We rent complete paint booths to makers of furniture, housings and vehicle parts. Our units change hands every few weeks, are driven hard by new crews and come back covered in overspray.

We ask for the design of a covered, floor-mounted six-axis paint robot arm.

1. Carry 7 kg, gun and mount included, on an ISO 9409-1-40-4-M6 flange. The load's centre may lie 200 mm ahead of the flange and 100 mm off its axis.
2. Reach at least 2,000 mm from the base's turning axis to the flange.
3. Speeds: base and both arm joints 180°/s; wrist roll 320°/s, wrist bend 400°/s, tool turn 460°/s.
4. Turn 180° each way at the base, bend the wrist 100° each way and turn the tool a full turn each way.
5. Return to a taught point within 0.2 mm.
6. Work two shifts a day, and hold the load in any pose without a time limit.
7. Work in solvent vapour, zone 1. The cabinet stands outside the booth and supplies 400 V three-phase and clean air.
8. Be clean for the next customer within 30 minutes, without opening gears or electrics.
9. If the base or an arm joint runs into its end at full speed and load, the robot must stop itself with no main part broken. Changing cheap parts and recalibrating is acceptable.
10. Keep its position through four months of unpowered storage.
11. Fit our booth floors: four M16 anchors on a rectangle of 526 × 240 mm. Weigh no more than 350 kg with its floor mounting. The robot must lift off on one hook while the mounting stays.
12. Take our 55 mm hose package, and bring paint and three air lines to the gun.
13. 400 a year, at a cost to us of about €25,000 each without cabinet and gun.

# The design

**What the load asks of each joint**

The worst pose is the arm stretched out level. I allow 34 kg for the lower arm, 27 kg for the elbow with its motors and 18 kg for forearm and wrist. About axis 2 these and the 7 kg make 140 + 238 + 291 + 156 = about 830 N m. Axis 3 holds about 260 N m. With the wrist bent, 7 kg at 283 mm puts 19 N m on axes 4 and 5, and 100 mm of offset puts 7 N m on axis 6. Two-shift holding means that rated torque, not peak, must cover these.

**Splitting the reach**

Axis 2 stands 225 mm ahead of axis 1. The lower arm is 840 mm and the forearm 1,150 mm, with axis 4 raised 225 mm above axis 3. The flange reaches 225 + 840 + 1,172 + 65 = 2,302 mm. The longer forearm keeps the elbow's motors over a metre from the wrist. The lower arm stands beside the frame, and the elbow brings the forearm back to the middle plane, so it can swing past the lower arm.

**Keeping three motors out of the wrist**

Motors at the wrist would save long shafts. But three of 1.3 kg there add 44 N m to axis 3, and they would need a protected room in the thick of the spray. I put them in the elbow. Motor 4 turns the whole forearm tube. Motors 5 and 6 drive two coaxial shafts, 20 × 14 and 12 × 7 mm, through toothed belts on 14- and 48-tooth pulleys.

The shafts span about 1,020 mm. Their first whirl, (π/L)²√(EI/m), is about 2,500 rpm; a 5,000 rpm motor turns them at 1,458. Three PTFE rings hold the inner shaft central in the outer.

**Reducers where play is multiplied**

A spur train on axis 2 would be cheap. But 0.1 mm of play at 100 mm radius becomes 2 mm at the flange. Axes 1 to 3 therefore get bought cycloidal reducers with their own main bearings.

| Axis | Motor | Ratio | Rated N m | Motor rpm at full speed |
|---|---|---|---|---|
| 1 | 1.5 kW | 124 | 460 | 3,720 |
| 2 | 2 kW | 121 | 950 | 3,630 |
| 3 | 1 kW | 126 | 330 | 3,780 |
| 4 | 200 W | 52.4 | 30 | 2,790 |
| 5 | 200 W | 53.1 | 28.6 | 3,543 |
| 6 | 200 W | 53.1 | 10 | 4,074 |

On axis 4 the price aim decides. A small hollow reducer would have less play, but four spur gears leave the same open middle for the shafts at lower cost. Point 5 below overturns this. In the wrist, each idler runs on an eccentric pin that takes up play, and shims set the bevel gears.

**A full turn with cables through the middle**

A motor on axis 1 would block the cables, and outside they would lie loose on the floor, as the hose package must. The motor therefore stands 95 mm aside and drives a hollow reducer. A steel tube guards one 20 mm and two 8 mm lines through it.

A fixed stop post would cost several degrees at each end, because post and dog both have width. Here a steel toggle leans 18° either way between two polyurethane blocks, so the frame's dog passes 180° by about 1° before it stops.

**Stopping a runaway**

Axis 2 has a steel sector plate and two 50 × 60 mm polyurethane buffers. Axis 3 has a steel pin that meets pads on a wedge, and axis 5 meets rubber in the fork. I estimate 75 kN on an axis 1 block, 67 kN on an axis 2 buffer and 30 kN on an axis 3 pad.

The axis 2 figure is my worry: 67 kN at 137 mm is 9.2 kN m. Twelve M10 hub screws at 40 kN grip only 12 × 40 × 0.1 × 0.064 = 3.1 kN m. That covers the drive's 2.6 kN m peak, but in a run-on the hub can slip, shear its 8 mm locating pin and end with its screws bearing in their 11 mm holes. Both gear covers can slip too. Axis 2's M10 screws grip at most 12 × 40 × 0.1 × 0.125 = 6.0 kN m of the 9.2. On axis 3, 30 kN at 97 mm is 2.9 kN m, against 12 × 10 × 0.1 × 0.094 = 1.1 kN m from its M6 screws. Whether pins, screws and cast holes carry the rest must be worked out before release, or dowels added.

**Castings for 400 a year**

Die-casting tools for parts this large would not pay back, and a welded frame means many plates and much straightening. I choose sand castings, with 1 to 3° of draft on most walls and cored rooms. Base and gear case are iron, which keeps weight low down. Frame, lower arm, elbow, axis 4 case and motor covers are A356.

The lower arm's narrow end, taken as a plain box of 120 × 96 mm with 8 mm walls, has a section modulus of 105 cm³. Even the full 2,600 N m gives about 25 MPa there. A run-on's 9.2 kN m could give up to 88 MPa; this and fatigue have yet to be checked, also at the open hubs.

The forearm is turned aluminium tube. The wrist fork and tilt housing are milled from 7075. The spur gears are hobbed from 16MnCr5 and case-hardened. The spur teeth are not ground, which saves money and costs some accuracy.

**Vapour outside, air inside**

Explosion-proof motors would be heavier. Instead all six stand in rooms flushed with clean air, with an outlet valve and pressure switch on the base. Potting in the floor conduit's fitting shuts these rooms off from the cabinet. Loss of pressure cuts the cabinet's supplies; the battery stays live behind its current limiter.

**Cloth that leaves with the paint**

Hard panels would need scrubbing with solvent. Knitted sleeves cover lower arm, elbow, forearm and wrist, held by hook-and-loop tape on foam collars and a plastic ring at the gun. The crew changes them and washes the old set later.

**Hoses and leads**

A 40 mm conduit loops beside the frame for axis 2, is clipped to the lower arm, then makes a free arch of 985 mm to the elbow. I estimate that the far ends of axis 3 need at most 925 mm. The 55 mm hose ends in a valve block on the frame. Four tubes run on to the gun, with a loop at the wrist.

**Building and exchanging it**

The welded pedestal takes the floor anchors and stays in the booth. Four M16 studs hold the base on it, and two 12 mm pins bring it back to its place. An M12 eye on the frame takes the hook.

Base, frame, lower arm, wrist and elbow are built as units. The frame goes onto the base and the wrist onto the elbow; then base, lower arm and elbow go onto the pedestal in that order. Motor covers, cloth and gun come last. Axes 1 to 4 have two grease ports each and each wrist cheek has one; the wrist's bevel and mitre gears have none of their own. The belts are tensioned under one cover at the elbow's back.

**Check against the brief**

1. Payload: met on rated torque by estimated masses, except on axis 5, which isn't shown. With the load's centre off to one side, motor 5 also carries axis 6's torque: 18.2 + 6.9 = 25.1 N m, plus less than 1 N m for the wrist's own weight. A 16-tooth motor pulley would give 25 N m and narrowly miss; 14 teeth give 25 × 16/14 = 28.6 N m. That clears the load by under a tenth on estimated gear losses, which must be measured. Motor 6 has the same pulley. The drive caps axis 5's peak at 70 N m to spare the teeth. At peak torque the wrist's tooth flanks are near the limit of case-hardened steel; gear life is to be tested.
2. Reach: met, 2,302 mm.
3. Speeds: met one axis at a time on axes 4 to 6. Not shown on axes 1 to 3: their motors' power and torque ratings meet at about 3,000, 2,000 and 3,000 rpm, below the table's speeds, so motors with enough top speed must be specified. Axis 2 can lift the outstretched arm at full speed only in bursts: 830 N m × 3.14 rad/s is 2.6 kW from a 2 kW motor. Axes 5 and 6 are coupled, and both at full speed can ask 7,620 rpm of motor 6, which reaches 5,000. The controller slows them.
4. Travel: met by the joints, with 180°, 115° and 400° each way. Whether the gun's tubes follow a full turn of the tool each way is to be tested. Axes 4 and 6 have no hard stops.
5. Repeatability: to be tested while the load keeps axis 4's teeth on one flank, and missed where it does not. Axis 4 has 0.125 mm of tooth play at 75 mm radius and no adjustment. That is 0.44 mm at 265 mm if the load changes flank. Axis 4 must get the small hollow reducer, with at most 1 arcminute of play, or 0.08 mm there. It costs more, and which one lets the 20 mm shaft through and how the elbow makes room for it have yet to be worked out. Axis 1 carries no steady load either: 0.2 mm of spur play at 64 mm, through 60:1, is 0.12 mm at 2,302 mm. Each arcminute of play in its reducer adds 0.67 mm. Axis 1 must therefore come to a taught point from the same side each time, and whether that keeps within 0.2 mm is to be tested.
6. Holding: covered by rated torque, with axis 5 open as in point 1, but not shown for heat. The motors stand in closed rooms, and their temperature there has to be calculated; two-shift life to be tested.
7. Zone 1: to be tested and certified.
8. Cleaning in 30 minutes: to be tested. The sleeves are sewn closed, so the gun and its tubes must come off first, the lower sleeve must stretch over the elbow, and the painted base and frame still need wiping.
9. Run-on: to be tested. With the lower arm leant back 43°, forearm and frame meet once axis 3 has swung 206° backward. A plain wedge with a pad on each flank would stop that swing only at 246°, 40° too late. The backward pad therefore stands further round, on a web of its own, and meets the pin at 191°. Squeezed from 24 to 12 mm at 97 mm radius it yields 7°, which leaves 206 − 191 − 7 = 8°. This costs 55° of travel that the brief doesn't ask for. Expect to change the rubber and the locating pins of axes 2 and 3, check the reducers and gear covers, and reset axes 2 and 3.
10. Storage: 2,600 mAh at an estimated 0.75 mA gives 144 days on a new pack; to be tested. The pack cannot be recharged, so earlier off time counts against it, and it should be changed before a long storage.
11. Floor and weight: anchors met, at 526 × 240 mm; mass met by estimate, 305 of 350 kg. The lift is to be tested for balance.
12. Hoses: connections met; the slack at each joint is to be tested.
13. Cost: not costed. Sand castings, unground spur teeth and cloth covers serve it; axis 4's reducer works against it.

**Still to be drawn**

The model that follows lacks this, and it holds up its release:
- low-play gearing for wrist roll

design.py (build123d, millimetres) builds the pieces and their assembly, and ends with product, the parts list, where each made piece names the folder of its shop programs. Its other words: bodies: what moves as one, the first standing still; joins: how the copies of a body hold; joints: a tree, each at 0 in the pose drawn; couples: gears, screws, belts and cables; followers: pushed along until they touch; cables: drawn only; order: each copy with the way it comes from, and how far; show: about six seconds of the product at work; stands: false if it is held, hung or bolted down; mounted: what a wall, door or bench holds; pushed: stays until it is moved on; slings: cloth or cord fast to two bodies; bends: pressed aside as the other moves; yearly: how many are made in a year; spec: the ratings, loads, sizes and flows of such a product; drives: what moves each axis; tools: tool points with their payload; tolerances: datums, sizes and fits that matter, by piece. Part 1 of 6:

FILE: design.py
"""Six-axis paint robot in a protective sleeve, on its pedestal."""
import functools
import math
from bisect import bisect
from collections import namedtuple
from itertools import accumulate, cycle

from build123d import *


ADD, CUT = Mode.ADD, Mode.SUBTRACT
CENTRE = (0, 0)

# ---------------------------------------------------------------- axes
PEDESTAL_HEIGHT = 130
SHOULDER = (225, 486.5)  # axis 2: ahead of axis 1, above the mounting face
LOWER_ARM = 840  # axis 2 to axis 3
ELBOW_RISE = 225  # axis 3 to axis 4
UPPER_ARM = 1150  # along axis 4 to the wrist centre
FLANGE_FACE = 65  # wrist centre to tool flange
POSE = {1: 8, 2: -33, 3: 22, 4: 0, 5: 46, 6: 0}  # from lower arm upright, upper arm level
TRAVEL = {1: (-180, 180), 2: (-90, 120), 3: (-190, 65), 4: (-200, 200), 5: (-115, 115), 6: (-400, 400)}

FLOOR = Rot(0, 0, -POSE[1])
BASE = FLOOR * Pos(0, 0, PEDESTAL_HEIGHT)
FRAME = BASE * Rot(0, 0, POSE[1])
AXIS_2 = FRAME * Pos(SHOULDER[0], 0, SHOULDER[1])
ARM = AXIS_2 * Rot(0, POSE[2], 0)
ARM_TOP = ARM * Pos(0, 0, LOWER_ARM)
ELBOW = ARM_TOP * Rot(0, POSE[3], 0)
AXIS_4 = ELBOW * Pos(0, 0, ELBOW_RISE)
WRIST = AXIS_4 * Pos(UPPER_ARM, 0, 0)
TILT = WRIST * Rot(0, POSE[5], 0)

# ---------------------------------------------------------------- shop standards
PITCH = {3: 0.5, 4: 0.7, 5: 0.8, 6: 1, 8: 1.25, 10: 1.5, 12: 1.75, 16: 2, 20: 1.5, 36: 1.5}
CLEARANCE = {3: 3.4, 4: 4.5, 5: 5.5, 6: 6.6, 8: 9, 10: 11, 16: 18}
COUNTERBORE = {4: 8, 5: 10, 6: 12, 8: 15, 10: 18, 16: 34}
CAP_HEAD = {3: (5.5, 2.5), 4: (7, 3), 5: (8.5, 4), 6: (10, 5), 8: (13, 6), 10: (16, 8)}  # ISO 4762: head, key
LEAD_IN, EDGE_BREAK = 0.5, 0.4
SLIP, CLOSE = 0.04, 0.02  # come off a pilot, and off a journal that slides into a gear or a bearing
TIGHT, SNUG = 0.015, 0.01  # interference of a bearing ring in an N7 housing or on an m5 journal; on one of 15 or less
GEAR_GRIP = 0.03  # comes off the bore of a pressed gear
PIN_GRIP = 0.03  # added to a pressed bush, and to the shank of a locating pin
GLUE_GAP = 0.1
END_PLAY, SHIM = 0.2, 0.5  # a shim's thickness is chosen at assembly
PLUG_PITCH, PLUG_THREAD, PORT_THREAD = 1, 8, 10  # DIN 908 plugs M8 x 1 and M10 x 1
SYNC_LINE = 2  # width and depth of the marks that meet at an axis's zero
DRAFT = 2
GASKET, SQUEEZE = 1, 0.2  # as fitted; the sheet is that much thicker
LIMITER = (4.3, 5.5)  # bore and outside of the brass sleeve that carries an M4 screw's force through plastic


# ---------------------------------------------------------------- features
# A feature lies along "x", "y" or "z". Its place is given by the two other coordinates, in the order x, y, z.
def point(axis, at, level):
    return Vector({"x": (level, at[0], at[1]), "y": (at[0], level, at[1]), "z": (at[0], at[1], level)}[axis])


def spot(axis, at, level, way=1):
    """A place whose own z runs along the axis, or against it."""
    return Location(Plane(point(axis, at, level), x_dir=point(axis, (1, 0), 0), z_dir=point(axis, CENTRE, way)))


def polar(radius, angle, about=CENTRE):
    return about[0] + radius * math.cos(math.radians(angle)), about[1] + radius * math.sin(math.radians(angle))


def circle_of(count, diameter, first=0, about=CENTRE):
    return [polar(diameter / 2, first + 360 * k / count, about) for k in range(count)]


def oblong(u0, u1, v0, v1, r):
    """The corner circles of a rounded rectangle."""
    return [(u1 - r, v0 + r, r), (u1 - r, v1 - r, r), (u0 + r, v1 - r, r), (u0 + r, v0 + r, r)]


def mirrored(foot, side, *top):
    """The circles of a symmetric outline: up one side and down the other."""
    return [foot, *side, *top, *((-u, v, r) for u, v, r in side[::-1])]


def inset(circles, by):
    return [(u, v, r - by) for u, v, r in circles]


def outline(axis, circles, level):
    """The face inside a band laid anticlockwise round circles (u, v, radius); a negative radius is a hollow corner."""
    if len(circles) == 1:
        return Face(Wire.make_circle(circles[0][2], Plane(spot(axis, circles[0], level))))
    pairs = list(zip(circles, circles[1:] + circles[:1]))
    normals = [math.degrees(math.atan2(b[1] - a[1], b[0] - a[0]) - math.acos((a[2] - b[2]) / math.dist(a[:2], b[:2]))) for a, b in pairs]
    edges = []
    for k, (a, b) in enumerate(pairs):
        turn = (normals[k] - normals[k - 1]) % 360 - 360 * (a[2] < 0)
        arc = [point(axis, polar(a[2], normals[k - 1] + turn * f, a), level) for f in (0, 0.5, 1)]
        if a[2]:
            edges.append(Edge.make_three_point_arc(*arc))
        edges.append(Edge.make_line(arc[2], point(axis, polar(b[2], normals[k], b), level)))
    return Face(Wire(edges))


def prism(axis, circles, start, end, draft=0, edge=0, back=0):
    """An outline drawn from start to end, narrowing by the draft, its far edge rounded; back lengthens it at the start."""
    way, slope = math.copysign(1, end - start), math.tan(math.radians(draft))
    with BuildPart() as part:
        foot = outline(axis, inset(circles, -back * slope), start - way * back)
        if draft:
            loft([foot, outline(axis, inset(circles, abs(end - start) * slope), end)], ruled=True)
        else:
            extrude(foot, abs(end - start) + back, dir=point(axis, CENTRE, way))
        if edge:
            fillet(part.edges().group_by(Axis((0, 0, 0), point(axis, CENTRE, way)))[-1], edge)
    return part.part


def rod(axis, diameter, start, end, at=CENTRE):
    return Solid.make_cylinder(diameter / 2, abs(end - start), Plane(spot(axis, at, min(start, end))))


def chamfered(profile):
    """The corners (radius, level) of a profile given as (diameter, level) or (diameter, level, chamfer)."""
    corners, out = [(p[0] / 2, p[1]) for p in profile], []
    for k, (p, here) in enumerate(zip(profile, corners)):
        sides = (corners[k - 1], corners[(k + 1) % len(corners)]) if len(p) > 2 else ()
        out += [tuple(a + (b - a) * p[2] / math.dist(here, side) for a, b in zip(here, side)) for side in sides] or [here]
    return out


def turned(axis, profile, at=CENTRE):
    with BuildPart() as part:
        section = Face(Wire.make_polygon([point(axis, (at[0] + r, at[1]), level) for r, level in chamfered(profile)]))
        revolve(section, Axis(point(axis, at, 0), point(axis, CENTRE, 1)))
    return part.part


def ring(bore, outside, start, end):
    return [(bore, start), (outside, start), (outside, end), (bore, end)]


def seat(axis, diameter, mouth, floor, at=CENTRE):
    """A bore with a lead-in at its mouth."""
    step = math.copysign(LEAD_IN, floor - mouth)
    return turned(axis, [(0, mouth), (diameter + 2 * LEAD_IN, mouth), (diameter, mouth + step), (diameter, floor), (0, floor)], at)


def tapped(axis, size, mouth, end, at=CENTRE):
    """A thread from mouth to end, with three pitches of tap drill and the drill's point beyond it."""
    way, core = math.copysign(1, end - mouth), size - PITCH[size]
    floor = end + way * 3 * PITCH[size]
    tip = floor + way * core / 2 * math.tan(math.radians(20)) * (core <= 25)
    return turned(axis, [(0, mouth), (size, mouth), (size, end), (core, end), (core, floor), (0, tip)], at)


class Screws(namedtuple("Screws", "axis points face head size length")):
    """A pattern of screws: the thread begins at the level face, the heads bear at the level head."""

    @property
    def way(self):
        return math.copysign(1, self.head - self.face)

    @property
    def end(self):
        return self.head - self.way * (self.length + 2 * PITCH[self.size])

    def about(self, centre):
        return self._replace(points=[(u + centre[0], v + centre[1]) for u, v in self.points])

    def threads(self, through=0):
        if through:
            return [rod(self.axis, self.size, self.face, self.face - self.way * through, p) for p in self.points]
        return [tapped(self.axis, self.size, self.face, self.end, p) for p in self.points]

    def holes(self, sunk=0):
        """Clearance holes, and counterbores that reach sunk above the heads' seats."""
        d, wide, top = CLEARANCE[self.size], COUNTERBORE.get(self.size), self.head + self.way * sunk
        profile = [(0, self.face), (d, self.face), (d, self.head), *([(wide, self.head), (wide, top)] if sunk else []), (0, top)]
        return [turned(self.axis, profile, p) for p in self.points]

    def limiter_holes(self, foot):
        return [rod(self.axis, LIMITER[1] + 0.3, foot, self.head, p) for p in self.points]

    def limiters(self, link, foot):
        return [link * spot(self.axis, p, foot, self.way) * make_washer(*LIMITER, abs(self.head - foot)) for p in self.points]

    def listed(self):
        return [thread(self.size, point(self.axis, p, self.face), point(self.axis, p, self.end)) for p in self.points]

    def fitted(self, link, screw=None):
        return [link * spot(self.axis, p, self.head, self.way) * (screw or make_cap_screw(self.size, self.length)) for p in self.points]


class Dowels(namedtuple("Dowels", "axis points face size length")):
    """Dowel pins that stand half in each of two pieces."""

    def holes(self, way, depth=0):
        d, floor = self.size, self.face + way * (depth or self.length / 2 + 1)
        profile = [(0, self.face), (d + 2 * LEAD_IN, self.face), (d, self.face + way * LEAD_IN), (d, floor), (d - 0.2, floor), (d - 0.2, floor + way),
                   (0, floor + way * (1 + (d - 0.2) / 2 * math.tan(math.radians(20))))]
        return [turned(self.axis, profile, p) for p in self.points]

    def fitted(self, link):
        return [link * spot(self.axis, p, self.face - self.length / 2) * make_dowel(self.size, self.length) for p in self.points]


class Port(namedtuple("Port", "size mouth out depth")):
    """The hole of a screw plug: it begins on a flat face at mouth, and out points away from that face."""

    @property
    def place(self):
        return Location(Plane(self.mouth, z_dir=self.out))

    def hole(self):
        core, end = self.size - PLUG_PITCH, -PORT_THREAD
        return self.place * turned("z", [(0, 0), (self.size, 0), (self.size, end), (core, end), (core, -self.depth), (0, -self.depth)])

    def face(self, diameter, height):
        return self.place * rod("z", diameter, 0, height)

    def fitted(self, link):
        return link * self.place * make_screw_plug(self.size)


def rim_port(axis, radius, angle, level, depth):
    return Port(8, point(axis, polar(radius, angle), level), point(axis, polar(1, angle), 0), depth)


def rims(piece, *places):
    """The outlines of the flat faces that lie in the planes of these places."""
    return [face.outer_wire() for plane in map(Plane, places) for face in piece.faces().filter_by(plane) if abs(plane.to_local_coords(face.center()).Z) < 0.01]


def rim_edges(piece, *places):
    return ShapeList(edge for wire in rims(piece, *places) for edge in wire.edges())


def sync_line(axis, ends, face, way):
    return prism(axis, [(*p, SYNC_LINE / 2) for p in ends], face, face + way * SYNC_LINE)


def gasket(rim, window, screws):
    """As cut, with its squeeze: it lies on the face that the screws go into."""
    start, end = screws.face, screws.face + screws.way * (GASKET + SQUEEZE)
    with BuildPart() as part:
        add(prism(screws.axis, rim, start, end))
        add([prism(screws.axis, window, start, end), *screws.holes()], mode=CUT)
    return part.part


def thread(size, start, end, male=False, pitch=0):
    return {"male": male, "d": size, "pitch": pitch or PITCH[size], "from": list(start), "to": list(end)}


def hexagon(flats, start, end):
    return prism("z", [(*p, 0) for p in circle_of(6, flats / math.cos(math.pi / 6))], start, end)


class Gear(namedtuple("Gear", "module teeth shift start end thinned", defaults=[0.05])):
    """Involute spur teeth, 20 degrees, between two levels; shift and thinning are in modules."""

    @property
    def tip(self):
        return self.module * (self.teeth + 2 + 2 * self.shift)

    @property
    def root(self):
        return self.tip - 4.5 * self.module

    @property
    def backlash(self):
        return self.thinned * self.module

    def half_tooth(self, radius):
        """Half the angle that a tooth takes up at this radius, in degrees."""
        pressure, pitch_radius = math.radians(20), self.module * self.teeth / 2
        roll = math.acos(min(pitch_radius * math.cos(pressure) / radius, 1))
        thick = self.module * (math.pi / 2 + 2 * self.shift * math.tan(pressure)) - self.backlash
        return math.degrees(thick / 2 / pitch_radius + math.tan(pressure) - pressure - math.tan(roll) + roll)

    def gaps(self, axis):
        """What the hob takes from the blank."""
        foot, top = max(self.module * self.teeth / 2 * math.cos(math.radians(20)), self.root / 2 + 0.3 * self.module), self.tip / 2 + 0.05
        levels = [(self.root / 2, 0.15 * self.module), (foot, 0), ((foot + top) / 2, 0), (top, 0)]  # radius, root fillet
        flanks = [[point(axis, polar(r, 360 * k / self.teeth + side * (self.half_tooth(r) + math.degrees(more / r))), self.start) for r, more in levels]
                  for k in range(self.teeth) for side in (-1, 1)]
        edges = [e for a, b, c in zip(flanks[::2], flanks[1::2], flanks[2::2] + flanks[:1]) for e in (
            Edge.make_line(*a[:2]), Edge.make_three_point_arc(*a[1:]), Edge.make_line(a[3], b[3]), Edge.make_three_point_arc(*b[:0:-1]),
            Edge.make_line(b[1], b[0]), Edge.make_line(b[0], c[0]))]
        rim = outline(axis, [(0, 0, self.tip / 2 + 1)], self.start).outer_wire()
        return Solid.extrude(Face(rim, [Wire(edges)]), point(axis, CENTRE, self.end - self.start))


def centres(a, b):
    return a.module * (a.teeth + b.teeth) / 2


def meshing(gear, mate, mate_turn, bearing):
    """The turn that puts a gear's teeth into the gaps of its mate; bearing is the direction from the mate to the gear."""
    return (bearing + 180 + (180 + (bearing - mate_turn) * mate.teeth) / gear.teeth) % (360 / gear.teeth)


# ---------------------------------------------------------------- standard parts
@functools.cache
def make_cap_screw(size, length):
    head, key = CAP_HEAD[size]
    with BuildPart() as part:
        add(turned("z", [(0, -length), (size, -length, min(0.12 * size, 0.6)), (size, 0), (head, 0), (head, size, size / 10), (0, size)]))
        add(hexagon(key, 0.45 * size, size), mode=CUT)
    return part.part


@functools.cache
def make_button_screw():  # ISO 7380 M8 x 16
    with BuildPart() as part:
        add(turned("z", [(0, -16), (8, -16, 0.6), (8, 0), (14, 0), (14, 0.7), (12.6, 1.8), (9.6, 3.4), (5.8, 4.4), (0, 4.4)]))
        add(hexagon(4.9, 1.8, 4.4), mode=CUT)
    return part.part


@functools.cache
def make_set_screw():  # ISO 4026 M4 x 5
    with BuildPart() as part:
        add(turned("z", [(0, -5), (4, -5, 0.48), (4, 0), (0, 0)]))
        add(hexagon(2, -2, 0), mode=CUT)
    return part.part


def set_screw(link, radius, level):
    """A set screw along the link's x, its tip at this radius."""
    return link * spot("x", (0, level), radius + 5) * make_set_screw()


DOG_SCREW, DOG_BODY, DOG, DOG_LENGTH = 5, 5.5, 3.5, 2.5  # ISO 4028 M5 x 8


@functools.cache
def make_dog_screw():
    tip = -DOG_BODY - DOG_LENGTH
    with BuildPart() as part:
        add(turned("z", [(0, tip), (DOG - SLIP, tip, 0.3), (DOG - SLIP, -DOG_BODY), (DOG_SCREW, -DOG_BODY, 0.4), (DOG_SCREW, 0), (0, 0)]))
        add(hexagon(2.5, -2.5, 0), mode=CUT)
    return part.part


def dog_screws(link, shaft, level):
    """Two opposite screws along the link's y: their dogs stand in holes of the shaft's wall, and their shoulders clamp it."""
    return [link * spot("y", (0, level), way * (shaft / 2 + DOG_BODY), way) * make_dog_screw() for way in (1, -1)]


@functools.cache
def make_dowel(size, length):
    with BuildPart() as part:
        add(turned("z", [(0, 0), (size, 0, size / 10), (size, length, size / 10), (0, length)]))
    return part.part


@functools.cache
def make_diamond_pin(size, shank, head):
    """A locating pin whose head is relieved along x, toward the other locator."""
    rhombus = [(*polar(size * reach, 90 * k), 0) for k, reach in enumerate((0.38, 0.7) * 2)]
    with BuildPart() as part:
        add(turned("z", [(0, -shank), (size + PIN_GRIP, -shank, size / 10), (size + PIN_GRIP, -0.5), (size, 0), (size, head, size / 10), (0, head)]))
        add(rod("z", 2 * size, 0, head) - prism("z", rhombus, 0, head), mode=CUT)
    return part.part


def clocking_pin(link, pins, size):
    """A diamond pin along y, relieved toward the link's axis."""
    at = pins.points[0]
    return link * Location(Plane(point("y", at, pins.face), x_dir=point("y", at, 0), z_dir=(0, 1, 0))) * make_diamond_pin(*size)


@functools.cache
def make_washer(bore, outside, thick):
    with BuildPart() as part:
        add(turned("z", ring(bore, outside, 0, thick)))
    return part.part


BEARINGS = {"688": (8, 16, 5), "6000": (10, 26, 8), "6001": (12, 28, 8), "6902": (15, 28, 7), "6202": (15, 35, 11), "6904": (20, 37, 9),
            "3005": (25, 47, 16), "61812": (60, 78, 10), "61914": (70, 100, 16)}  # bore, outside, width
JOURNAL = {number: size[0] + (TIGHT if size[0] > 15 else SNUG) for number, size in BEARINGS.items()}
HOUSING = {number: size[1] - TIGHT for number, size in BEARINGS.items()}
SLIDING = {number: size[1] for number, size in BEARINGS.items()}  # H7, for a bearing that comes in on its shaft


@functools.cache
def make_bearing_ring(number, outer):
    bore, outside, width = BEARINGS[number]
    land = bore + 0.32 * (outside - bore)
    with BuildPart() as part:
        if outer:
            add(turned("z", [(land + 0.1, 0), (outside, 0, 0.3), (outside, width, 0.3), (land + 0.1, width)]))
        else:
            add(turned("z", ring(bore, land, 0, width)))
    return part.part


@functools.cache
def make_lip_seal(bore, outside, width):
    deep = outside - bore
    with BuildPart() as part:
        add(turned("z", [(bore + 0.2 * deep, 0), (outside, 0), (outside, width), (outside - 0.25 * deep, width), (outside - 0.25 * deep, 0.3 * width),
                         (bore + 0.4 * deep, 0.3 * width), (bore + 0.3 * deep, 0.85 * width), (bore, 0.85 * width), (bore, 0.6 * width)]))
    return part.part


Circlip = namedtuple("Circlip", "seat groove thick width lug")  # DIN 471 on a shaft, DIN 472 in a bore
GROOVE_PLAY = 0.1


def groove(clip, seat, face, way):
    """The corners of a circlip's groove in a turned profile, from the face that it holds."""
    end = face + way * (clip.thick + GROOVE_PLAY)
    return [(seat, face), (clip.groove, face), (clip.groove, end), (seat, end)]


@functools.cache
def make_circlip(clip):
    way = math.copysign(1, clip.seat - clip.groove)
    inner, outer = sorted((clip.groove / 2, clip.groove / 2 + way * clip.width))
    with BuildPart() as part:
        with BuildSketch():
            Circle(outer)
            Circle(inner, mode=CUT)
            Polygon(CENTRE, polar(2 * outer, -105), polar(2 * outer, -75), align=None, mode=CUT)
            with Locations(*[polar(clip.groove / 2 + way * (clip.lug / 2 + 0.1), angle) for angle in (-110, -70)]):
                Circle(clip.lug / 2)
                Circle(1, mode=CUT)
        extrude(amount=clip.thick)
    return part.part


@functools.cache
def make_buffer_block(size):
    with BuildPart() as part:
        Box(*size, align=(Align.CENTER, Align.CENTER, Align.MIN))
    return part.part


EYE_THREAD = (12, 20.5)  # size, length


def make_eye_bolt():  # grade 8, in the sizes of DIN 580 M12
    size, length = EYE_THREAD
    with BuildPart() as part:
        add(turned("z", [(0, -length), (size, -length, 1), (size, 0), (30, 0), (30, 4.5), (20, 10), (0, 10)]))
        with Locations(spot("y", (0, 27), 0)):
            Torus(21, 5.9)
    return part.part


@functools.cache
def make_screw_plug(size):  # DIN 908
    with BuildPart() as part:
        add(turned("z", [(0, -PLUG_THREAD), (size, -PLUG_THREAD, 0.6), (size, 0), (size + 4, 0), (size + 4, 3, 0.5), (0, 3)]))
        add(hexagon(size / 2, 3 - size / 2, 3), mode=CUT)
    return part.part


CONDUIT = 40  # EN 61386, 32 inside
FITTING, FITTING_BORE, FITTING_THREAD, FITTING_NUT, FITTING_SOCKET = 36, 30, 10, 50, 18
STRAIGHT_SOCKET, BEND_AXIS, BEND = Pos(0, 0, 14), Axis((30, 0, 10), (0, 1, 0)), 45
BENT_SOCKET = Pos(BEND_AXIS.position) * Rot(0, BEND, 0) * Pos(-BEND_AXIS.position.X, 0, 0)


def fitting_ends(socket, neck):
    """The threaded stub with its hexagon, and the nut that grips and seals the conduit."""
    stub = turned("z", [(FITTING_BORE, -FITTING_THREAD), (FITTING, -FITTING_THREAD, 0.6), (FITTING, 0), (CONDUIT, 0), (CONDUIT, neck), (FITTING_BORE, neck)])
    nut = turned("z", [(FITTING_BORE, 0), (FITTING_NUT, 0, 1.5), (FITTING_NUT, FITTING_SOCKET + 2, 1.5), (CONDUIT + 0.2, FITTING_SOCKET + 2), (CONDUIT + 0.2, 2), (FITTING_BORE, 2)])
    return [stub, hexagon(46, 0, 9) - rod("z", FITTING_BORE, 0, 9), socket * nut]


@functools.cache
def make_conduit_fitting():
    with BuildPart() as part:
        add(fitting_ends(STRAIGHT_SOCKET, STRAIGHT_SOCKET.position.Z))
    return part.part


# Potting in the floor conduit's fitting shuts the purged room off from the controller's cabinet
FLOOR_LEADS = [(20, (4.6, 0)), (8, (-9.6, 4.4)), (8, (-9.6, -4.4))]  # power, signal and purge air: diameter, place in the fitting
POTTING_ENDS = (-FITTING_THREAD, STRAIGHT_SOCKET.position.Z)


def make_conduit_potting():
    with BuildPart() as part:
        add(rod("z", FITTING_BORE, *POTTING_ENDS))
        add([rod("z", d, *POTTING_ENDS, at) for d, at in FLOOR_LEADS], mode=CUT)
    return part.part


def make_swivel_fitting():
    """Its bend is turned to its place on the stub, and locked there; drawn as one piece"""
    neck = BEND_AXIS.position.Z
    with BuildPart() as part:
        with BuildSketch(Plane.XY.offset(neck)):
            Circle(CONDUIT / 2)
            Circle(FITTING_BORE / 2, mode=CUT)
        revolve(axis=BEND_AXIS, revolution_arc=BEND)
        add(fitting_ends(BENT_SOCKET, neck))
    return part.part


class Clip(namedtuple("Clip", "bore width wall reach screw")):
    """A rubber-lined P-clip, DIN 3016. Its screw stands at the origin, and its loop lies along y."""

    @property
    def loop(self):
        return self.reach, self.bore / 2 + self.wall


CLIP_LUG = 2


@functools.cache
def make_clip(clip):
    half = clip.width / 2
    with BuildPart() as part:
        add([prism("z", [(0, 0, half - 1), (clip.reach, 1 - half, 0), (clip.reach, half - 1, 0)], 0, CLIP_LUG), rod("y", clip.bore + 2 * clip.wall - 0.4, -half, half, clip.loop)])
        add([rod("y", clip.bore, -half, half, clip.loop), rod("z", CLEARANCE[clip.screw], 0, CLIP_LUG)], mode=CUT)
    return part.part


# AC servo motors with brake and resolver. The flange's face lies on z = 0, the shaft points up, the plugs along x.
Motor = namedtuple("Motor", "square length flange pilot circle screw shaft reach key")
MOTOR_1 = Motor(100, 180, 10, 95, 115, 8, 19, 55, 6)
MOTOR_2 = Motor(130, 185, 12, 110, 145, 8, 22, 50, 6)
MOTOR_3 = Motor(80, 150, 10, 70, 90, 6, 19, 35, 6)
WRIST_MOTOR = Motor(60, 115, 7, 50, 70, 4, 11, 40, 0)
SHAFT_FLAT, KEY_PROUD, PLUG_HEIGHT = 1, 2.5, 10


def plug_levels(motor):
    """Power and brake, then resolver."""
    return 32 - motor.length, 11 - motor.length


def motor_body(motor):
    return [(*p, 3) for p in circle_of(8, (motor.square - 9) / math.cos(math.pi / 8), 22.5)]


def rotor_profile(motor, gap=0):
    """Shaft, magnets, brake disc and resolver rotor."""
    s, w, n = motor.shaft + 0.2 * gap, motor.square, motor.length
    steps = [(0.35 * w, 6 - n, 16 - n), (0.7 * w, 30 - n, 35 - n), (0.55 * w, 55 - n, -22)]
    discs = [p for d, a, b in steps for p in ((s, a - gap), (d + 2 * gap, a - gap), (d + 2 * gap, b + gap), (s, b + gap))]
    return [(0, 6 - n - gap), *discs[1:], (s, motor.reach, LEAD_IN), (0, motor.reach)]


@functools.cache
def make_motor_stator(motor):
    half = motor.square / 2
    with BuildPart() as part:
        add(prism("z", oblong(-half, half, -half, half, half / 4), -motor.flange, 0))
        add(turned("z", [(0, 0), (motor.pilot - SLIP, 0), (motor.pilot - SLIP, 3, LEAD_IN), (0, 3)]))
        add(prism("z", motor_body(motor), 22 - motor.length, -motor.flange))
        add(turned("z", [(0, -motor.length), (0.85 * motor.square, -motor.length, 2), (0.85 * motor.square, 22 - motor.length), (0, 22 - motor.length)]))
        add([rod("x", 14, 0, half + PLUG_HEIGHT, (0, level)) for level in plug_levels(motor)])
        add(turned("z", rotor_profile(motor, 0.5)), mode=CUT)
        add([rod("z", max(CLEARANCE[motor.screw], 5.5), -motor.flange, 0, p) for p in circle_of(4, motor.circle, 45)], mode=CUT)
    return part.part


@functools.cache
def make_motor_rotor(motor):
    r = motor.shaft / 2
    with BuildPart() as part:
        add(turned("z", rotor_profile(motor)))
        if motor.key:  # DIN 6885 key, supplied fitted
            add(prism("x", [(0, motor.reach - 22, motor.key / 2), (0, motor.reach - 5, motor.key / 2)], r - 3, r + KEY_PROUD))
        else:
            add(prism("z", oblong(r - SHAFT_FLAT, r + 1, -r, r, 0), 8, motor.reach), mode=CUT)
    return part.part


def keyway(motor, start, end):
    return prism("z", oblong(0, motor.shaft / 2 + KEY_PROUD + 0.3, -motor.key / 2, motor.key / 2, 0), start, end)


def motor_screws(motor, axis, at, face, way, length):
    """way: the side of the face on which the motor stands."""
    return Screws(axis, circle_of(4, motor.circle, 45, at), face, face + way * motor.flange, motor.screw, length)


# ---------------------------------------------------------------- pedestal
PEDESTAL_MIDDLE, PEDESTAL_HALF = -20, (285, 275)
PEDESTAL_TOP, PEDESTAL_FOOT, PEDESTAL_PLATE, PEDESTAL_BOX = 20, 10, 8, 240
PEDESTAL_OUTLINE = oblong(PEDESTAL_MIDDLE - PEDESTAL_HALF[0], PEDESTAL_MIDDLE + PEDESTAL_HALF[0], -PEDESTAL_HALF[1], PEDESTAL_HALF[1], 4)
FOOT_OUTLINE = [(x - PEDESTAL_MIDDLE, y, r) for x, y, r in PEDESTAL_OUTLINE]
FOOT_WINDOW = inset(oblong(-PEDESTAL_BOX, PEDESTAL_BOX, -PEDESTAL_BOX, PEDESTAL_BOX, 40), 20)
FOOT_HOLDING = circle_of(4, 630, 45)  # inside the walls; they hold the plate on the mill
SEAT_HALF, SEAT_DEPTH = 250, 1  # the robot's seat is milled after welding
SEAT_HOLDING = [(PEDESTAL_MIDDLE + x, y) for x in (-270, 270) for y in (-263, 263)]  # they hold the plate on the mill
WALL_HEIGHT = PEDESTAL_HEIGHT + SEAT_DEPTH - PEDESTAL_TOP - PEDESTAL_FOOT
GUSSET_PLACES, GUSSET_REACH = (-222, 0, 222), 30
STRIP_HEIGHT, STRIP_THICK = 37, 3
STRIP_OUTLINE = oblong(PEDESTAL_MIDDLE - PEDESTAL_HALF[0], PEDESTAL_MIDDLE + PEDESTAL_HALF[0], -STRIP_HEIGHT, 0, 2)
STRIP_SCREWS = [Screws("y", [(PEDESTAL_MIDDLE + 36 * k, -PEDESTAL_TOP / 2) for k in (-3, *range(-1, 8))], way * PEDESTAL_HALF[1],
                       way * (PEDESTAL_HALF[1] + STRIP_THICK), 8, 16) for way in (-1, 1)]
FOOT_HEIGHT, FOOT_SEAT, FOOT_WASHER = 33, 30, 3
FOOT_BOLTS = Screws("z", [(x, y) for x in (-172, 172) for y in (-172, 172)], 0, 76, 16, 95)  # studs
BASE_PINS = Dowels("z", [(0, -203), (0, 203)], 0, 12, 24)  # one stands in a hole of the base and one in a slot
HOLE_PIN, SLOT_PIN_AT = BASE_PINS._replace(points=BASE_PINS.points[:1]), BASE_PINS.points[1]
PIN_SLOT, PIN_SLOT_DEPTH = [(*polar(1, a, SLOT_PIN_AT), (BASE_PINS.size + SLIP) / 2) for a in (-90, 90)], BASE_PINS.length / 2 + 1
PEDESTAL_WELL = 360
ANCHORS, ANCHOR_WAY = [(side * (PEDESTAL_HALF[0] - 22), y) for side in (-1, 1) for y in (-120, 120)], 22  # for M16 cap screws; way for drill and key
TOP_HOLES = [(PEDESTAL_WELL, CENTRE), *((ANCHOR_WAY, (PEDESTAL_MIDDLE + x, y)) for x, y in ANCHORS)]
SEAT_ENDS = {side: [(PEDESTAL_MIDDLE + side * PEDESTAL_HALF[0], way * side * (SEAT_HALF - 3)) for way in (1, -1)] for side in (-1, 1)}  # their edges are broken so far


def make_pedestal_top():
    under = SEAT_DEPTH - PEDESTAL_TOP
    with BuildPart() as part:
        add(prism("z", PEDESTAL_OUTLINE, under, SEAT_DEPTH))
        chamfer(rim_edges(part.part, Pos(Z=under), Pos(Z=SEAT_DEPTH)), EDGE_BREAK)
        add(prism("z", oblong(-400, 400, -SEAT_HALF, SEAT_HALF, 0), 0, SEAT_DEPTH), mode=CUT)
        add(prism("z", oblong(-400, 400, -SEAT_HALF - EDGE_BREAK, SEAT_HALF + EDGE_BREAK, 2), SEAT_DEPTH, SEAT_DEPTH / 2, 45), mode=CUT)
        add([prism("z", [(x + side, y, 1 + EDGE_BREAK) for x, y in end], 0, -1, 45) for side, end in SEAT_ENDS.items()], mode=CUT)
        add([rod("z", d, under, 0, p) for d, p in TOP_HOLES] + [rod("z", CLEARANCE[6], under, SEAT_DEPTH, p) for p in SEAT_HOLDING], mode=CUT)
        chamfer(part.edges(Select.LAST).filter_by(GeomType.CIRCLE), EDGE_BREAK)
        add(FOOT_BOLTS.threads(-under) + BASE_PINS.holes(-1) + STRIP_SCREWS[0].threads() + STRIP_SCREWS[1].threads(), mode=CUT)
    return part.part


@functools.cache
def make_foot_bolt():
    size, length = FOOT_BOLTS.size, FOOT_BOLTS.length
    with BuildPart() as part:
        add(turned("z", [(0, -length), (size, -length, 0.6), (size, 0, 0.6), (0, 0)]))
    return part.part


@functools.cache
def make_nut(size, flats, height):
    with BuildPart() as part:
        add(hexagon(flats, 0, height))
        add(rod("z", size, 0, height), mode=CUT)
    return part.part


def make_pedestal_foot():
    with BuildPart() as part:
        with BuildSketch():
            add(outline("z", FOOT_OUTLINE, 0))
            add(outline("z", FOOT_WINDOW, 0), mode=CUT)
            with Locations(*ANCHORS):
                Circle(CLEARANCE[16] / 2, mode=CUT)
        extrude(amount=PEDESTAL_FOOT)
        chamfer(part.faces().filter_by(Axis.Z).edges(), EDGE_BREAK)
        add([rod("z", CLEARANCE[6], 0, PEDESTAL_FOOT, p) for p in FOOT_HOLDING], mode=CUT)
    return part.part


@functools.cache
def make_pedestal_wall():
    with BuildPart() as part:
        add(prism("y", oblong(-PEDESTAL_BOX, PEDESTAL_BOX - PEDESTAL_PLATE, 0, WALL_HEIGHT, 0), 0, PEDESTAL_PLATE))
    return part.part


@functools.cache
def make_pedestal_gusset():
    with BuildPart() as part:
        add(prism("x", oblong(-GUSSET_REACH, 0, 0, WALL_HEIGHT, 0), -PEDESTAL_PLATE / 2, PEDESTAL_PLATE / 2))
    return part.part


@functools.cache
def make_edge_strip():
    with BuildPart() as part:
        add(prism("y", STRIP_OUTLINE, 0, STRIP_THICK))
        chamfer(rim_edges(part.part, *(spot("y", CENTRE, y) for y in (0, STRIP_THICK))), EDGE_BREAK)
        add([rod("y", CLEARANCE[8], 0, STRIP_THICK, p) for p in STRIP_SCREWS[0].points], mode=CUT)
    return part.part


# ---------------------------------------------------------------- base
BASE_FOOT = [(190, -222, 20), (222, -130, 20), (222, 130, 20), (190, 222, 20), (-190, 222, 20), (-214, 130, 20), (-214, -130, 20), (-190, -222, 20)]
BASE_TOP, BASE_CEILING, BASE_BORE, BASE_MOUTH = 130, 85, 210, 320
BASE_DRUM = [(456, 20), (450, 104), (446, 109), (436, 112), (398, 112), (272, 126)]
BASE_ROOM = [(BASE_MOUTH, 24), (400, 24), (410, 29), (406, 98), (396, 104), (284, 113), (274, 108)]
BOLT_NICHE = 25
BOX_REAR, BOX_HALF, BOX_WALL, BOX_SLOPE = -375, 105, 9, 14
LID = Pos(-304, 0, 84) * Rot(0, -BOX_SLOPE, 0)  # middle of the connection box's sloping top
LID_OUTLINE, LID_WINDOW, LID_THICK, LID_SEAT_END = oblong(-70, 70, -101, 101, 12), oblong(-48, 48, -79, 79, 12), 5, 74
LID_SCREWS = Screws("z", [(x, y) for x in (-59, 59) for y in (-88, 0, 88)], 0, GASKET + LID_THICK, 6, 16)
BOTTOM_RECESS, BOTTOM_THICK = (364, 11), 3
BOTTOM_SCREWS = Screws("z", circle_of(8, 343, 22.5), BOTTOM_RECESS[1], BOTTOM_RECESS[1] - GASKET - BOTTOM_THICK, 6, 16)
BOX_SIDE, SUPPLY_PORT, PURGE_PORT = -101, (-266, 42), (-326, 36)
BOX_PORTS = [(SUPPLY_PORT, 56, FITTING), (PURGE_PORT, 40, 20)]  # place, spot face, thread
HOLDING_HOLES = [(x, y) for x in (-95, 95) for y in (-226, 226)]  # they hold the casting on the mill
EARTH_SCREW = Screws("z", [(-125, -215)], FOOT_SEAT, FOOT_SEAT + 1.6, 6, 12)
PRY_NOTCH = (30, 230, 12)  # half width, its back from the middle, height
DRUM_PORTS = [Port(10, Vector(x, y, 58), Vector(0, -1, 0), 34) for x, y in ((-130, -178), (-96, -199))]  # for the purge test's gauges
BASE_SYNC = [(0, 116), (0, 130)]
JUNCTION, JUNCTION_SIZE = Pos(-292, 18, BOX_WALL) * Rot(0, 0, 90), (80, 64, 44)  # the floor cables plug in here
TAB_SCREWS = Screws("z", [(-46, 0), (46, 0)], 0, 3, 4, 8)  # battery and connector blocks, in their own coordinates
DRUM_BOSS, DRUM_BOSS_TOP = (195, -35, 20), 118
# Two spare cable entries in the back of the connection box lie under a blank plate
BOX_DRAFT, ENTRY, ENTRIES, ENTRY_OUTLINE = 1.5, 20, [(-22, 0), (22, 0)], oblong(-60, 60, -22, 22, 4)
ENTRY_FACE = Pos(BOX_REAR, 0, 0) * Rot(0, BOX_DRAFT, 0) * spot("x", (0, 30), 0, -1)
ENTRY_SCREWS = Screws("z", [(x, y) for x in (-53, 0, 53) for y in (-16, 16)], 0, GASKET + BOTTOM_THICK, 4, 12)
ENTRY_DEPTH = 18
STOP_FACE, STOP_PIVOT, STOP_SWING = 226, 30, 18
TOGGLE_THICK, TOGGLE_HALF = 40, 18
TOGGLE_OUTLINE = mirrored((0, 0, TOGGLE_HALF), [(0, 80, TOGGLE_HALF), (23, 101, -12)], (0, 118, 15))
TOGGLE_DAMPER, TOGGLE_DAMPER_AT = (TOGGLE_THICK, 55, 40), 57.5  # its middle, along the toggle
LUG_FRONT, LUG_HALF, LUG_DRAFT = STOP_FACE + TOGGLE_THICK + 2, 106, 1.2
LUG, LUG_TOP = oblong(170, LUG_FRONT, -LUG_HALF, LUG_HALF, 10), 102  # the lug runs down to the foot, to draw from the mould
POCKET_CORNER = 8.5
STOP_POCKET = mirrored((0, STOP_PIVOT, TOGGLE_HALF + 4), [(36, 25, -8), *(
    (*polar(TOGGLE_HALF + TOGGLE_DAMPER[2] - POCKET_CORNER, -STOP_SWING, polar(up, 90 - STOP_SWING, (0, STOP_PIVOT))), POCKET_CORNER) for up in (28, 105))])
PIVOT, PIVOT_THREAD, PIVOT_HEAD = (25, 80), (16, 22), (32, 15)
PIVOT_BOSS, PIVOT_BOSS_END = 24, BASE_MOUTH / 2 + 2  # half width; inside the drum
WAVE_WASHER = (25.5, PIVOT_HEAD[0], 2)  # it is 0.5 thick and 3.5 high when free; drawn flat at its fitted height
PIVOT_FLOOR = STOP_FACE + TOGGLE_THICK + WAVE_WASHER[2] - PIVOT[1]
PIVOT_SCREW = Screws("x", [(0, STOP_PIVOT)], PIVOT_FLOOR, PIVOT_FLOOR + PIVOT[1], PIVOT_THREAD[0], PIVOT[1] + PIVOT_THREAD[1])

# Hollow cycloidal reducer of axis 1
REDUCER_1_OUTPUT, REDUCER_1_FACE, REDUCER_1_PILOT, REDUCER_1_INPUT, REDUCER_1_BORE = 180, 132, 136, 92, 62
REDUCER_1_BOTTOM, REDUCER_1_SPIGOT = 52, 206
REDUCER_1_CASE_SCREWS = Screws("z", circle_of(12, 230, 15), BASE_CEILING, BASE_CEILING - 22, 10, 40)
REDUCER_1_OUTPUT_SCREWS = Screws("z", circle_of(12, 157, 15), REDUCER_1_FACE, 69, 10, 80)
WHEEL_1_SCREWS = Screws("z", circle_of(6, 78), 183, 195, 5, 20)
SEAL_1 = (REDUCER_1_OUTPUT, BASE_BORE, 15)
# A pan on the reducer's case closes the grease room below both running gaps; its seal runs on the cable tube
TUBE_SEAL, TUBE_SEAL_AT = (58, 72, 8), 41.5
PAN_SCREWS = Screws("z", circle_of(8, 193, 22.5), REDUCER_1_BOTTOM, 40, 5, 20)
PAN_INSIDE, PAN_RIM, PAN_FLOOR = REDUCER_1_OUTPUT + 2, REDUCER_1_BOTTOM - GASKET, TUBE_SEAL_AT + TUBE_SEAL[2]
GREASE_PAN = [(64, PAN_SCREWS.head, LEAD_IN), (REDUCER_1_SPIGOT, PAN_SCREWS.head, 1), (REDUCER_1_SPIGOT, PAN_RIM), (PAN_INSIDE, PAN_RIM), (PAN_INSIDE, PAN_FLOOR),
              (TUBE_SEAL[1], PAN_FLOOR, LEAD_IN), (TUBE_SEAL[1], TUBE_SEAL_AT), (64, TUBE_SEAL_AT)]


def base_outside(stock=0):
    with BuildPart() as part:
        add(prism("z", oblong(BOX_REAR, -150, -BOX_HALF, BOX_HALF, 16), 0, 107, BOX_DRAFT, back=stock))
        add(LID * prism("z", oblong(-120, LID_SEAT_END, -150, 150, 0), stock, 80), mode=CUT)
        add(prism("z", LUG, 0, LUG_TOP, LUG_DRAFT, 4, back=stock))
        add(turned("z", [(0, BASE_DRUM[0][1]), *BASE_DRUM, (268 - stock, BASE_TOP + stock), (0, BASE_TOP + stock)]))
        add([prism("z", [(*p, BOLT_NICHE + 4)], BASE_TOP, 10, DRAFT) for p in FOOT_BOLTS.points], mode=CUT)
        add([prism("z", BASE_FOOT, 0, FOOT_HEIGHT, DRAFT, 3, back=stock), prism("z", [DRUM_BOSS], 106, DRUM_BOSS_TOP, 8, 1.5)])
        add(prism("x", inset(STOP_POCKET, -stock / 10), STOP_FACE, STOP_FACE + 60) - prism("z", oblong(0, STOP_FACE + 1.5 * stock, -150, 150, 10), 0, BASE_TOP, 1.2), mode=CUT)
    return part.part


def base_room(stock=0, prints=0):
    with BuildPart() as part:
        add(turned("z", [(0, -1 - prints), (BASE_MOUTH, -1 - prints), *BASE_ROOM, (272, BASE_CEILING - stock), (BASE_BORE - 2 * stock, BASE_CEILING - stock),
                         (BASE_BORE - 2 * stock, BASE_TOP + prints), (0, BASE_TOP + prints)]))
        add(prism("y", [(-358, 15, 6), (-180, 15, 6), (-180, 87, 6), (-358, 43, 6)], BOX_WALL + 4 - BOX_HALF, BOX_HALF - BOX_WALL - 4)
            - rod("z", 400, 0, 24))
        add(LID * prism("z", LID_WINDOW, -30, stock + 0.1))
        add(prism("x", [(0, z, PIVOT_BOSS) for z in (0, STOP_PIVOT)], PIVOT_BOSS_END, STOP_FACE), mode=CUT)
    return part.part


def make_base():
    half, back, height = PRY_NOTCH
    with BuildPart() as part:
        add(base_outside())
        chamfer(rim_edges(part.part, Pos(), Pos(Z=BASE_TOP)) + rim_edges(part.part, LID).sort_by(Axis.X)[:-1], EDGE_BREAK)
        add(base_room(), mode=CUT)
        add([rod("z", BOTTOM_RECESS[0], 0, BOTTOM_RECESS[1]), seat("z", BASE_BORE, BASE_CEILING, 100), seat("z", BASE_BORE, BASE_TOP, 110)], mode=CUT)
        add([ENTRY_FACE * hole for hole in (*ENTRY_SCREWS.threads(), *(rod("z", ENTRY, 0, -ENTRY_DEPTH, p) for p in ENTRIES))], mode=CUT)
        add([rod("y", d, BOX_SIDE, end, at) for at, face, size in BOX_PORTS for d, end in ((face, -110), (size, -88))], mode=CUT)
        add([rod("z", 18, FOOT_SEAT, 40, EARTH_SCREW.points[0]), sync_line("z", BASE_SYNC, BASE_TOP, -1), *HOLE_PIN.holes(1), prism("z", PIN_SLOT, 0, PIN_SLOT_DEPTH)], mode=CUT)
        add([Rot(0, 0, turn) * prism("z", oblong(-half, half, back, back + 40, 10), 0, height) for turn in (0, 180)], mode=CUT)
        add([cut for port in DRUM_PORTS for cut in (port.hole(), port.face(18, 20))] + [JUNCTION * hole for hole in TAB_SCREWS.threads(BOX_WALL)], mode=CUT)
        add(FOOT_BOLTS._replace(head=FOOT_SEAT).holes(5) + REDUCER_1_CASE_SCREWS.threads() + BOTTOM_SCREWS.threads(14) + EARTH_SCREW.threads(), mode=CUT)
        add([LID * hole for hole in LID_SCREWS.threads()], mode=CUT)
        add([turned("z", [(0, 0), (16, 0), (16, 10), (6.6, 12.8), (6.6, FOOT_HEIGHT), (0, FOOT_HEIGHT)], p) for p in HOLDING_HOLES], mode=CUT)
        add([seat("x", PIVOT[0], STOP_FACE, PIVOT_FLOOR, PIVOT_SCREW.points[0]), *PIVOT_SCREW.threads(PIVOT_FLOOR - PIVOT_BOSS_END)], mode=CUT)
    return part.part


def make_box_lid():
    with BuildPart() as part:
        add(prism("z", LID_OUTLINE, GASKET, GASKET + LID_THICK))
        add(LID_SCREWS.holes(), mode=CUT)
    return part.part


def make_box_lid_gasket():
    return gasket(LID_OUTLINE, LID_WINDOW, LID_SCREWS)


def make_entry_plate():
    with BuildPart() as part:
        add(prism("z", ENTRY_OUTLINE, GASKET, ENTRY_SCREWS.head))
        add(ENTRY_SCREWS.holes(), mode=CUT)
    return part.part


def make_entry_gasket():
    return gasket(ENTRY_OUTLINE, [(*p, ENTRY / 2) for p in ENTRIES], ENTRY_SCREWS)


def make_bottom_plate():
    with BuildPart() as part:
        add(rod("z", BOTTOM_RECESS[0] - 2, BOTTOM_SCREWS.head, BOTTOM_RECESS[1] - GASKET))
        add(BOTTOM_SCREWS.holes(), mode=CUT)
    return part.part


def make_bottom_gasket():
    return gasket([(0, 0, BOTTOM_RECESS[0] / 2 - 1)], [(0, 0, BASE_MOUTH / 2 + 2)], BOTTOM_SCREWS)


def make_stop_toggle():
    """Swings aside under the frame's dog, so that axis 1 reaches a full half turn each way before it stops."""
    with BuildPart() as part:
        add(prism("x", TOGGLE_OUTLINE, 0, TOGGLE_THICK))
        add(seat("x", PIVOT[0], TOGGLE_THICK, 0), mode=CUT)
    return part.part

def make_toggle_screw():  # its shoulder is sunk into the base, and takes the side load off the thread
    (size, length), (shoulder, top), (head, height) = PIVOT_THREAD, PIVOT, PIVOT_HEAD
    with BuildPart() as part:
        add(turned("z", [(0, -length), (size, -length, 0.6), (size, 0), (shoulder - SLIP, 0, 0.6), (shoulder - SLIP, top), (head, top), (head, top + height, 1), (0, top + height)]))
        add(hexagon(12, top + height - 8, top + height), mode=CUT)
    return part.part


SWITCH_GLAND = (-36, 0, 25)  # where the switch's own lead leaves the valve


def make_purge_valve():  # outlet valve with pressure switch, thread M20 x 1.5
    with BuildPart() as part:
        add(turned("z", [(10, -FITTING_THREAD), (20, -FITTING_THREAD, 0.6), (20, 0), (28, 0), (28, 10), (42, 12), (42, 40, 3), (24, 40), (24, 48, 1), (10, 48)]))
        add([hexagon(32, 0, 9), rod("x", 15, -18, SWITCH_GLAND[0], SWITCH_GLAND[1:])])
        add(rod("z", 10, 0, 9), mode=CUT)
    return part.part


def make_reducer_1_case():
    with BuildPart() as part:
        add(turned("z", [(180.2, REDUCER_1_BOTTOM), (REDUCER_1_SPIGOT, REDUCER_1_BOTTOM), (REDUCER_1_SPIGOT, 63), (250, 63, 1), (250, BASE_CEILING, 1),
                         (BASE_BORE - SLIP, BASE_CEILING), (BASE_BORE - SLIP, 113, 1), (180.2, 113), (180.2, 100.1), (192.2, 100.1), (192.2, 71.9), (180.2, 71.9)]))
        add(REDUCER_1_CASE_SCREWS.holes() + PAN_SCREWS.threads(), mode=CUT)
    return part.part


def make_reducer_1_output():
    bore = REDUCER_1_INPUT + 0.2
    with BuildPart() as part:
        add(turned("z", [(bore, REDUCER_1_BOTTOM), (REDUCER_1_OUTPUT, REDUCER_1_BOTTOM), (REDUCER_1_OUTPUT, 72), (192, 72), (192, 100), (REDUCER_1_OUTPUT, 100),
                         (REDUCER_1_OUTPUT, REDUCER_1_FACE, 1), (REDUCER_1_PILOT - SLIP, REDUCER_1_FACE), (REDUCER_1_PILOT - SLIP, REDUCER_1_FACE + 5, 1), (bore, REDUCER_1_FACE + 5),
                         (bore, 100.1), (104.2, 100.1), (104.2, 71.9), (bore, 71.9)]))
        add(REDUCER_1_OUTPUT_SCREWS.holes(20), mode=CUT)
    return part.part


def make_reducer_1_input():
    shaft = REDUCER_1_INPUT - SLIP
    with BuildPart() as part:
        add(turned("z", [(REDUCER_1_BORE, 54, 1), (shaft, 54), (shaft, 72), (104, 72), (104, 100), (shaft, 100), (shaft, WHEEL_1_SCREWS.face, LEAD_IN), (REDUCER_1_BORE, WHEEL_1_SCREWS.face)]))
        add(WHEEL_1_SCREWS.threads(), mode=CUT)
    return part.part


def make_grease_pan():
    with BuildPart() as part:
        add(turned("z", GREASE_PAN))
        add(PAN_SCREWS.holes(), mode=CUT)
    return part.part


def make_pan_gasket():
    return gasket([(0, 0, REDUCER_1_SPIGOT / 2)], [(0, 0, PAN_INSIDE / 2)], PAN_SCREWS)


# ---------------------------------------------------------------- gear case of axis 1
PINION_1, WHEEL_1 = Gear(2, 31, 0, 180, 204), Gear(2, 64, 0, 180, 202)
MOTOR_1_AT, DECK = (0, -centres(PINION_1, WHEEL_1)), 235
DECK_OUTLINE = [(42, -137, 12), (42, -50, 12), (0, 0, 48), (-42, -50, 12), (-42, -137, 12)]
RUN_OUT = (62.5, -105)  # where the cutter leaves the pilot, beside the deck
FRAME_FOOT, FRAME_PILOT, SKIRT = 200, 256, 336
MOTOR_1_SCREWS = motor_screws(MOTOR_1, "z", MOTOR_1_AT, DECK, 1, 25)
FRAME_SCREWS = Screws("z", [polar(146, a) for a in range(-45, 226, 30)], FRAME_FOOT, FRAME_FOOT - 15, 10, 30)
FRAME_DOWEL = Dowels("z", [polar(146, 90)], FRAME_FOOT, 10, 24)
TUBE_OUTSIDE, TUBE_BORE = TUBE_SEAL[0], 52
CABLE_TUBE = [(TUBE_BORE, TUBE_SEAL_AT + 1.5, 1.5), (TUBE_OUTSIDE - SLIP, TUBE_SEAL_AT + 1.5, 1), (TUBE_OUTSIDE - SLIP, DECK), (84, DECK), (84, DECK + 6, LEAD_IN), (TUBE_BORE, DECK + 6, 2)]
CABLE_TUBE_SCREWS = Screws("z", circle_of(3, 72, 90), DECK, DECK + 6, 4, 16)
FILL_1, DRAIN_1, DRAIN_FLAT_TOP = rim_port("z", 166, -30, 193, 62), rim_port("z", 118, 90, 146, 54), 156
GEAR_CASE_SYNC = [(0, 113), (0, 120)]
RIM_NOTCHES, RIM_NOTCH = circle_of(12, SKIRT + 6, 15), 10  # places, radius
WHEEL_1_BLANK = [(REDUCER_1_BORE, WHEEL_1_SCREWS.face), (REDUCER_1_INPUT, WHEEL_1_SCREWS.face), (REDUCER_1_INPUT, WHEEL_1.start, LEAD_IN),
                 (WHEEL_1.tip, WHEEL_1.start), (WHEEL_1.tip, WHEEL_1.end), (REDUCER_1_BORE, WHEEL_1.end, LEAD_IN)]
PINION_1_HUB, PINION_1_SCREW = 218, 211
PINION_1_BLANK = [(MOTOR_1.shaft, PINION_1.start, LEAD_IN), (PINION_1.tip, PINION_1.start), (PINION_1.tip, PINION_1.end), (34, PINION_1.end),
                  (34, PINION_1_HUB, LEAD_IN), (MOTOR_1.shaft, PINION_1_HUB, LEAD_IN)]


def gear_case_outside(stock=0):
    with BuildPart() as part:
        add(turned("z", [(0, REDUCER_1_FACE - stock), (238 - stock / 7, REDUCER_1_FACE - stock), (242, 160), (300, 170), (SKIRT - 2, 186), (SKIRT + stock / 7, FRAME_FOOT + stock),
                         (FRAME_PILOT - SLIP + 3 * stock, FRAME_FOOT + stock), (FRAME_PILOT - SLIP + 2 * stock, FRAME_FOOT + 6), (244, FRAME_FOOT + 6), (204, 220), (0, 220)]))
        add(prism("z", DECK_OUTLINE, FRAME_FOOT - 1, DECK + stock, DRAFT))
        add([prism("z", [(*p, RIM_NOTCH)], 170, FRAME_FOOT - 3, DRAFT) for p in RIM_NOTCHES], mode=CUT)
    return part.part


def gear_case_room(stock=0, prints=0):
    mouth = REDUCER_1_PILOT - 2 * stock
    return turned("z", [(0, REDUCER_1_FACE - prints), (mouth, REDUCER_1_FACE - prints), (mouth, 164), (178, 164), (216, 186), (216, 196), (190, 208), (0, 208)])


def make_gear_case():
    with BuildPart() as part:
        add(gear_case_outside())
        add(gear_case_room(), mode=CUT)
        add([seat("z", REDUCER_1_PILOT, REDUCER_1_FACE, 150), seat("z", TUBE_OUTSIDE, DECK, 200), seat("z", MOTOR_1.pilot, DECK, DECK - 5, MOTOR_1_AT)], mode=CUT)
        add([prism("z", [(side * RUN_OUT[0], y, 10) for y in (RUN_OUT[1], -SKIRT / 2)], FRAME_FOOT, DECK) for side in (-1, 1)], mode=CUT)
        add(prism("z", oblong(-70, 70, -SKIRT / 2, DECK_OUTLINE[0][1], 0), FRAME_FOOT, DECK) - prism("z", inset(DECK_OUTLINE, 1.5), FRAME_FOOT, DECK), mode=CUT)
        add([rod("z", 4 - PITCH[4], FRAME_FOOT, DECK, p) for p in CABLE_TUBE_SCREWS.points], mode=CUT)
        add(rod("z", PINION_1.tip + 6, PINION_1.start - 3, DECK, MOTOR_1_AT), mode=CUT)
        add([FILL_1.face(70, 5), prism("z", oblong(-40, 40, DRAIN_1.mouth.Y, SKIRT / 2, 0), REDUCER_1_FACE, DRAIN_FLAT_TOP), FILL_1.hole(), DRAIN_1.hole(),
             sync_line("z", GEAR_CASE_SYNC, REDUCER_1_FACE, 1)], mode=CUT)
        add(REDUCER_1_OUTPUT_SCREWS.threads() + MOTOR_1_SCREWS.threads() + CABLE_TUBE_SCREWS.threads() + FRAME_SCREWS.holes(25) + FRAME_DOWEL.holes(-1), mode=CUT)
    return part.part


def make_cable_tube():
    with BuildPart() as part:
        add(turned("z", CABLE_TUBE))
        add(CABLE_TUBE_SCREWS.holes(), mode=CUT)
    return part.part


def make_axis_1_wheel():
    with BuildPart() as part:
        add(turned("z", WHEEL_1_BLANK))
        add([WHEEL_1.gaps("z"), *WHEEL_1_SCREWS.holes(10)], mode=CUT)
    return part.part
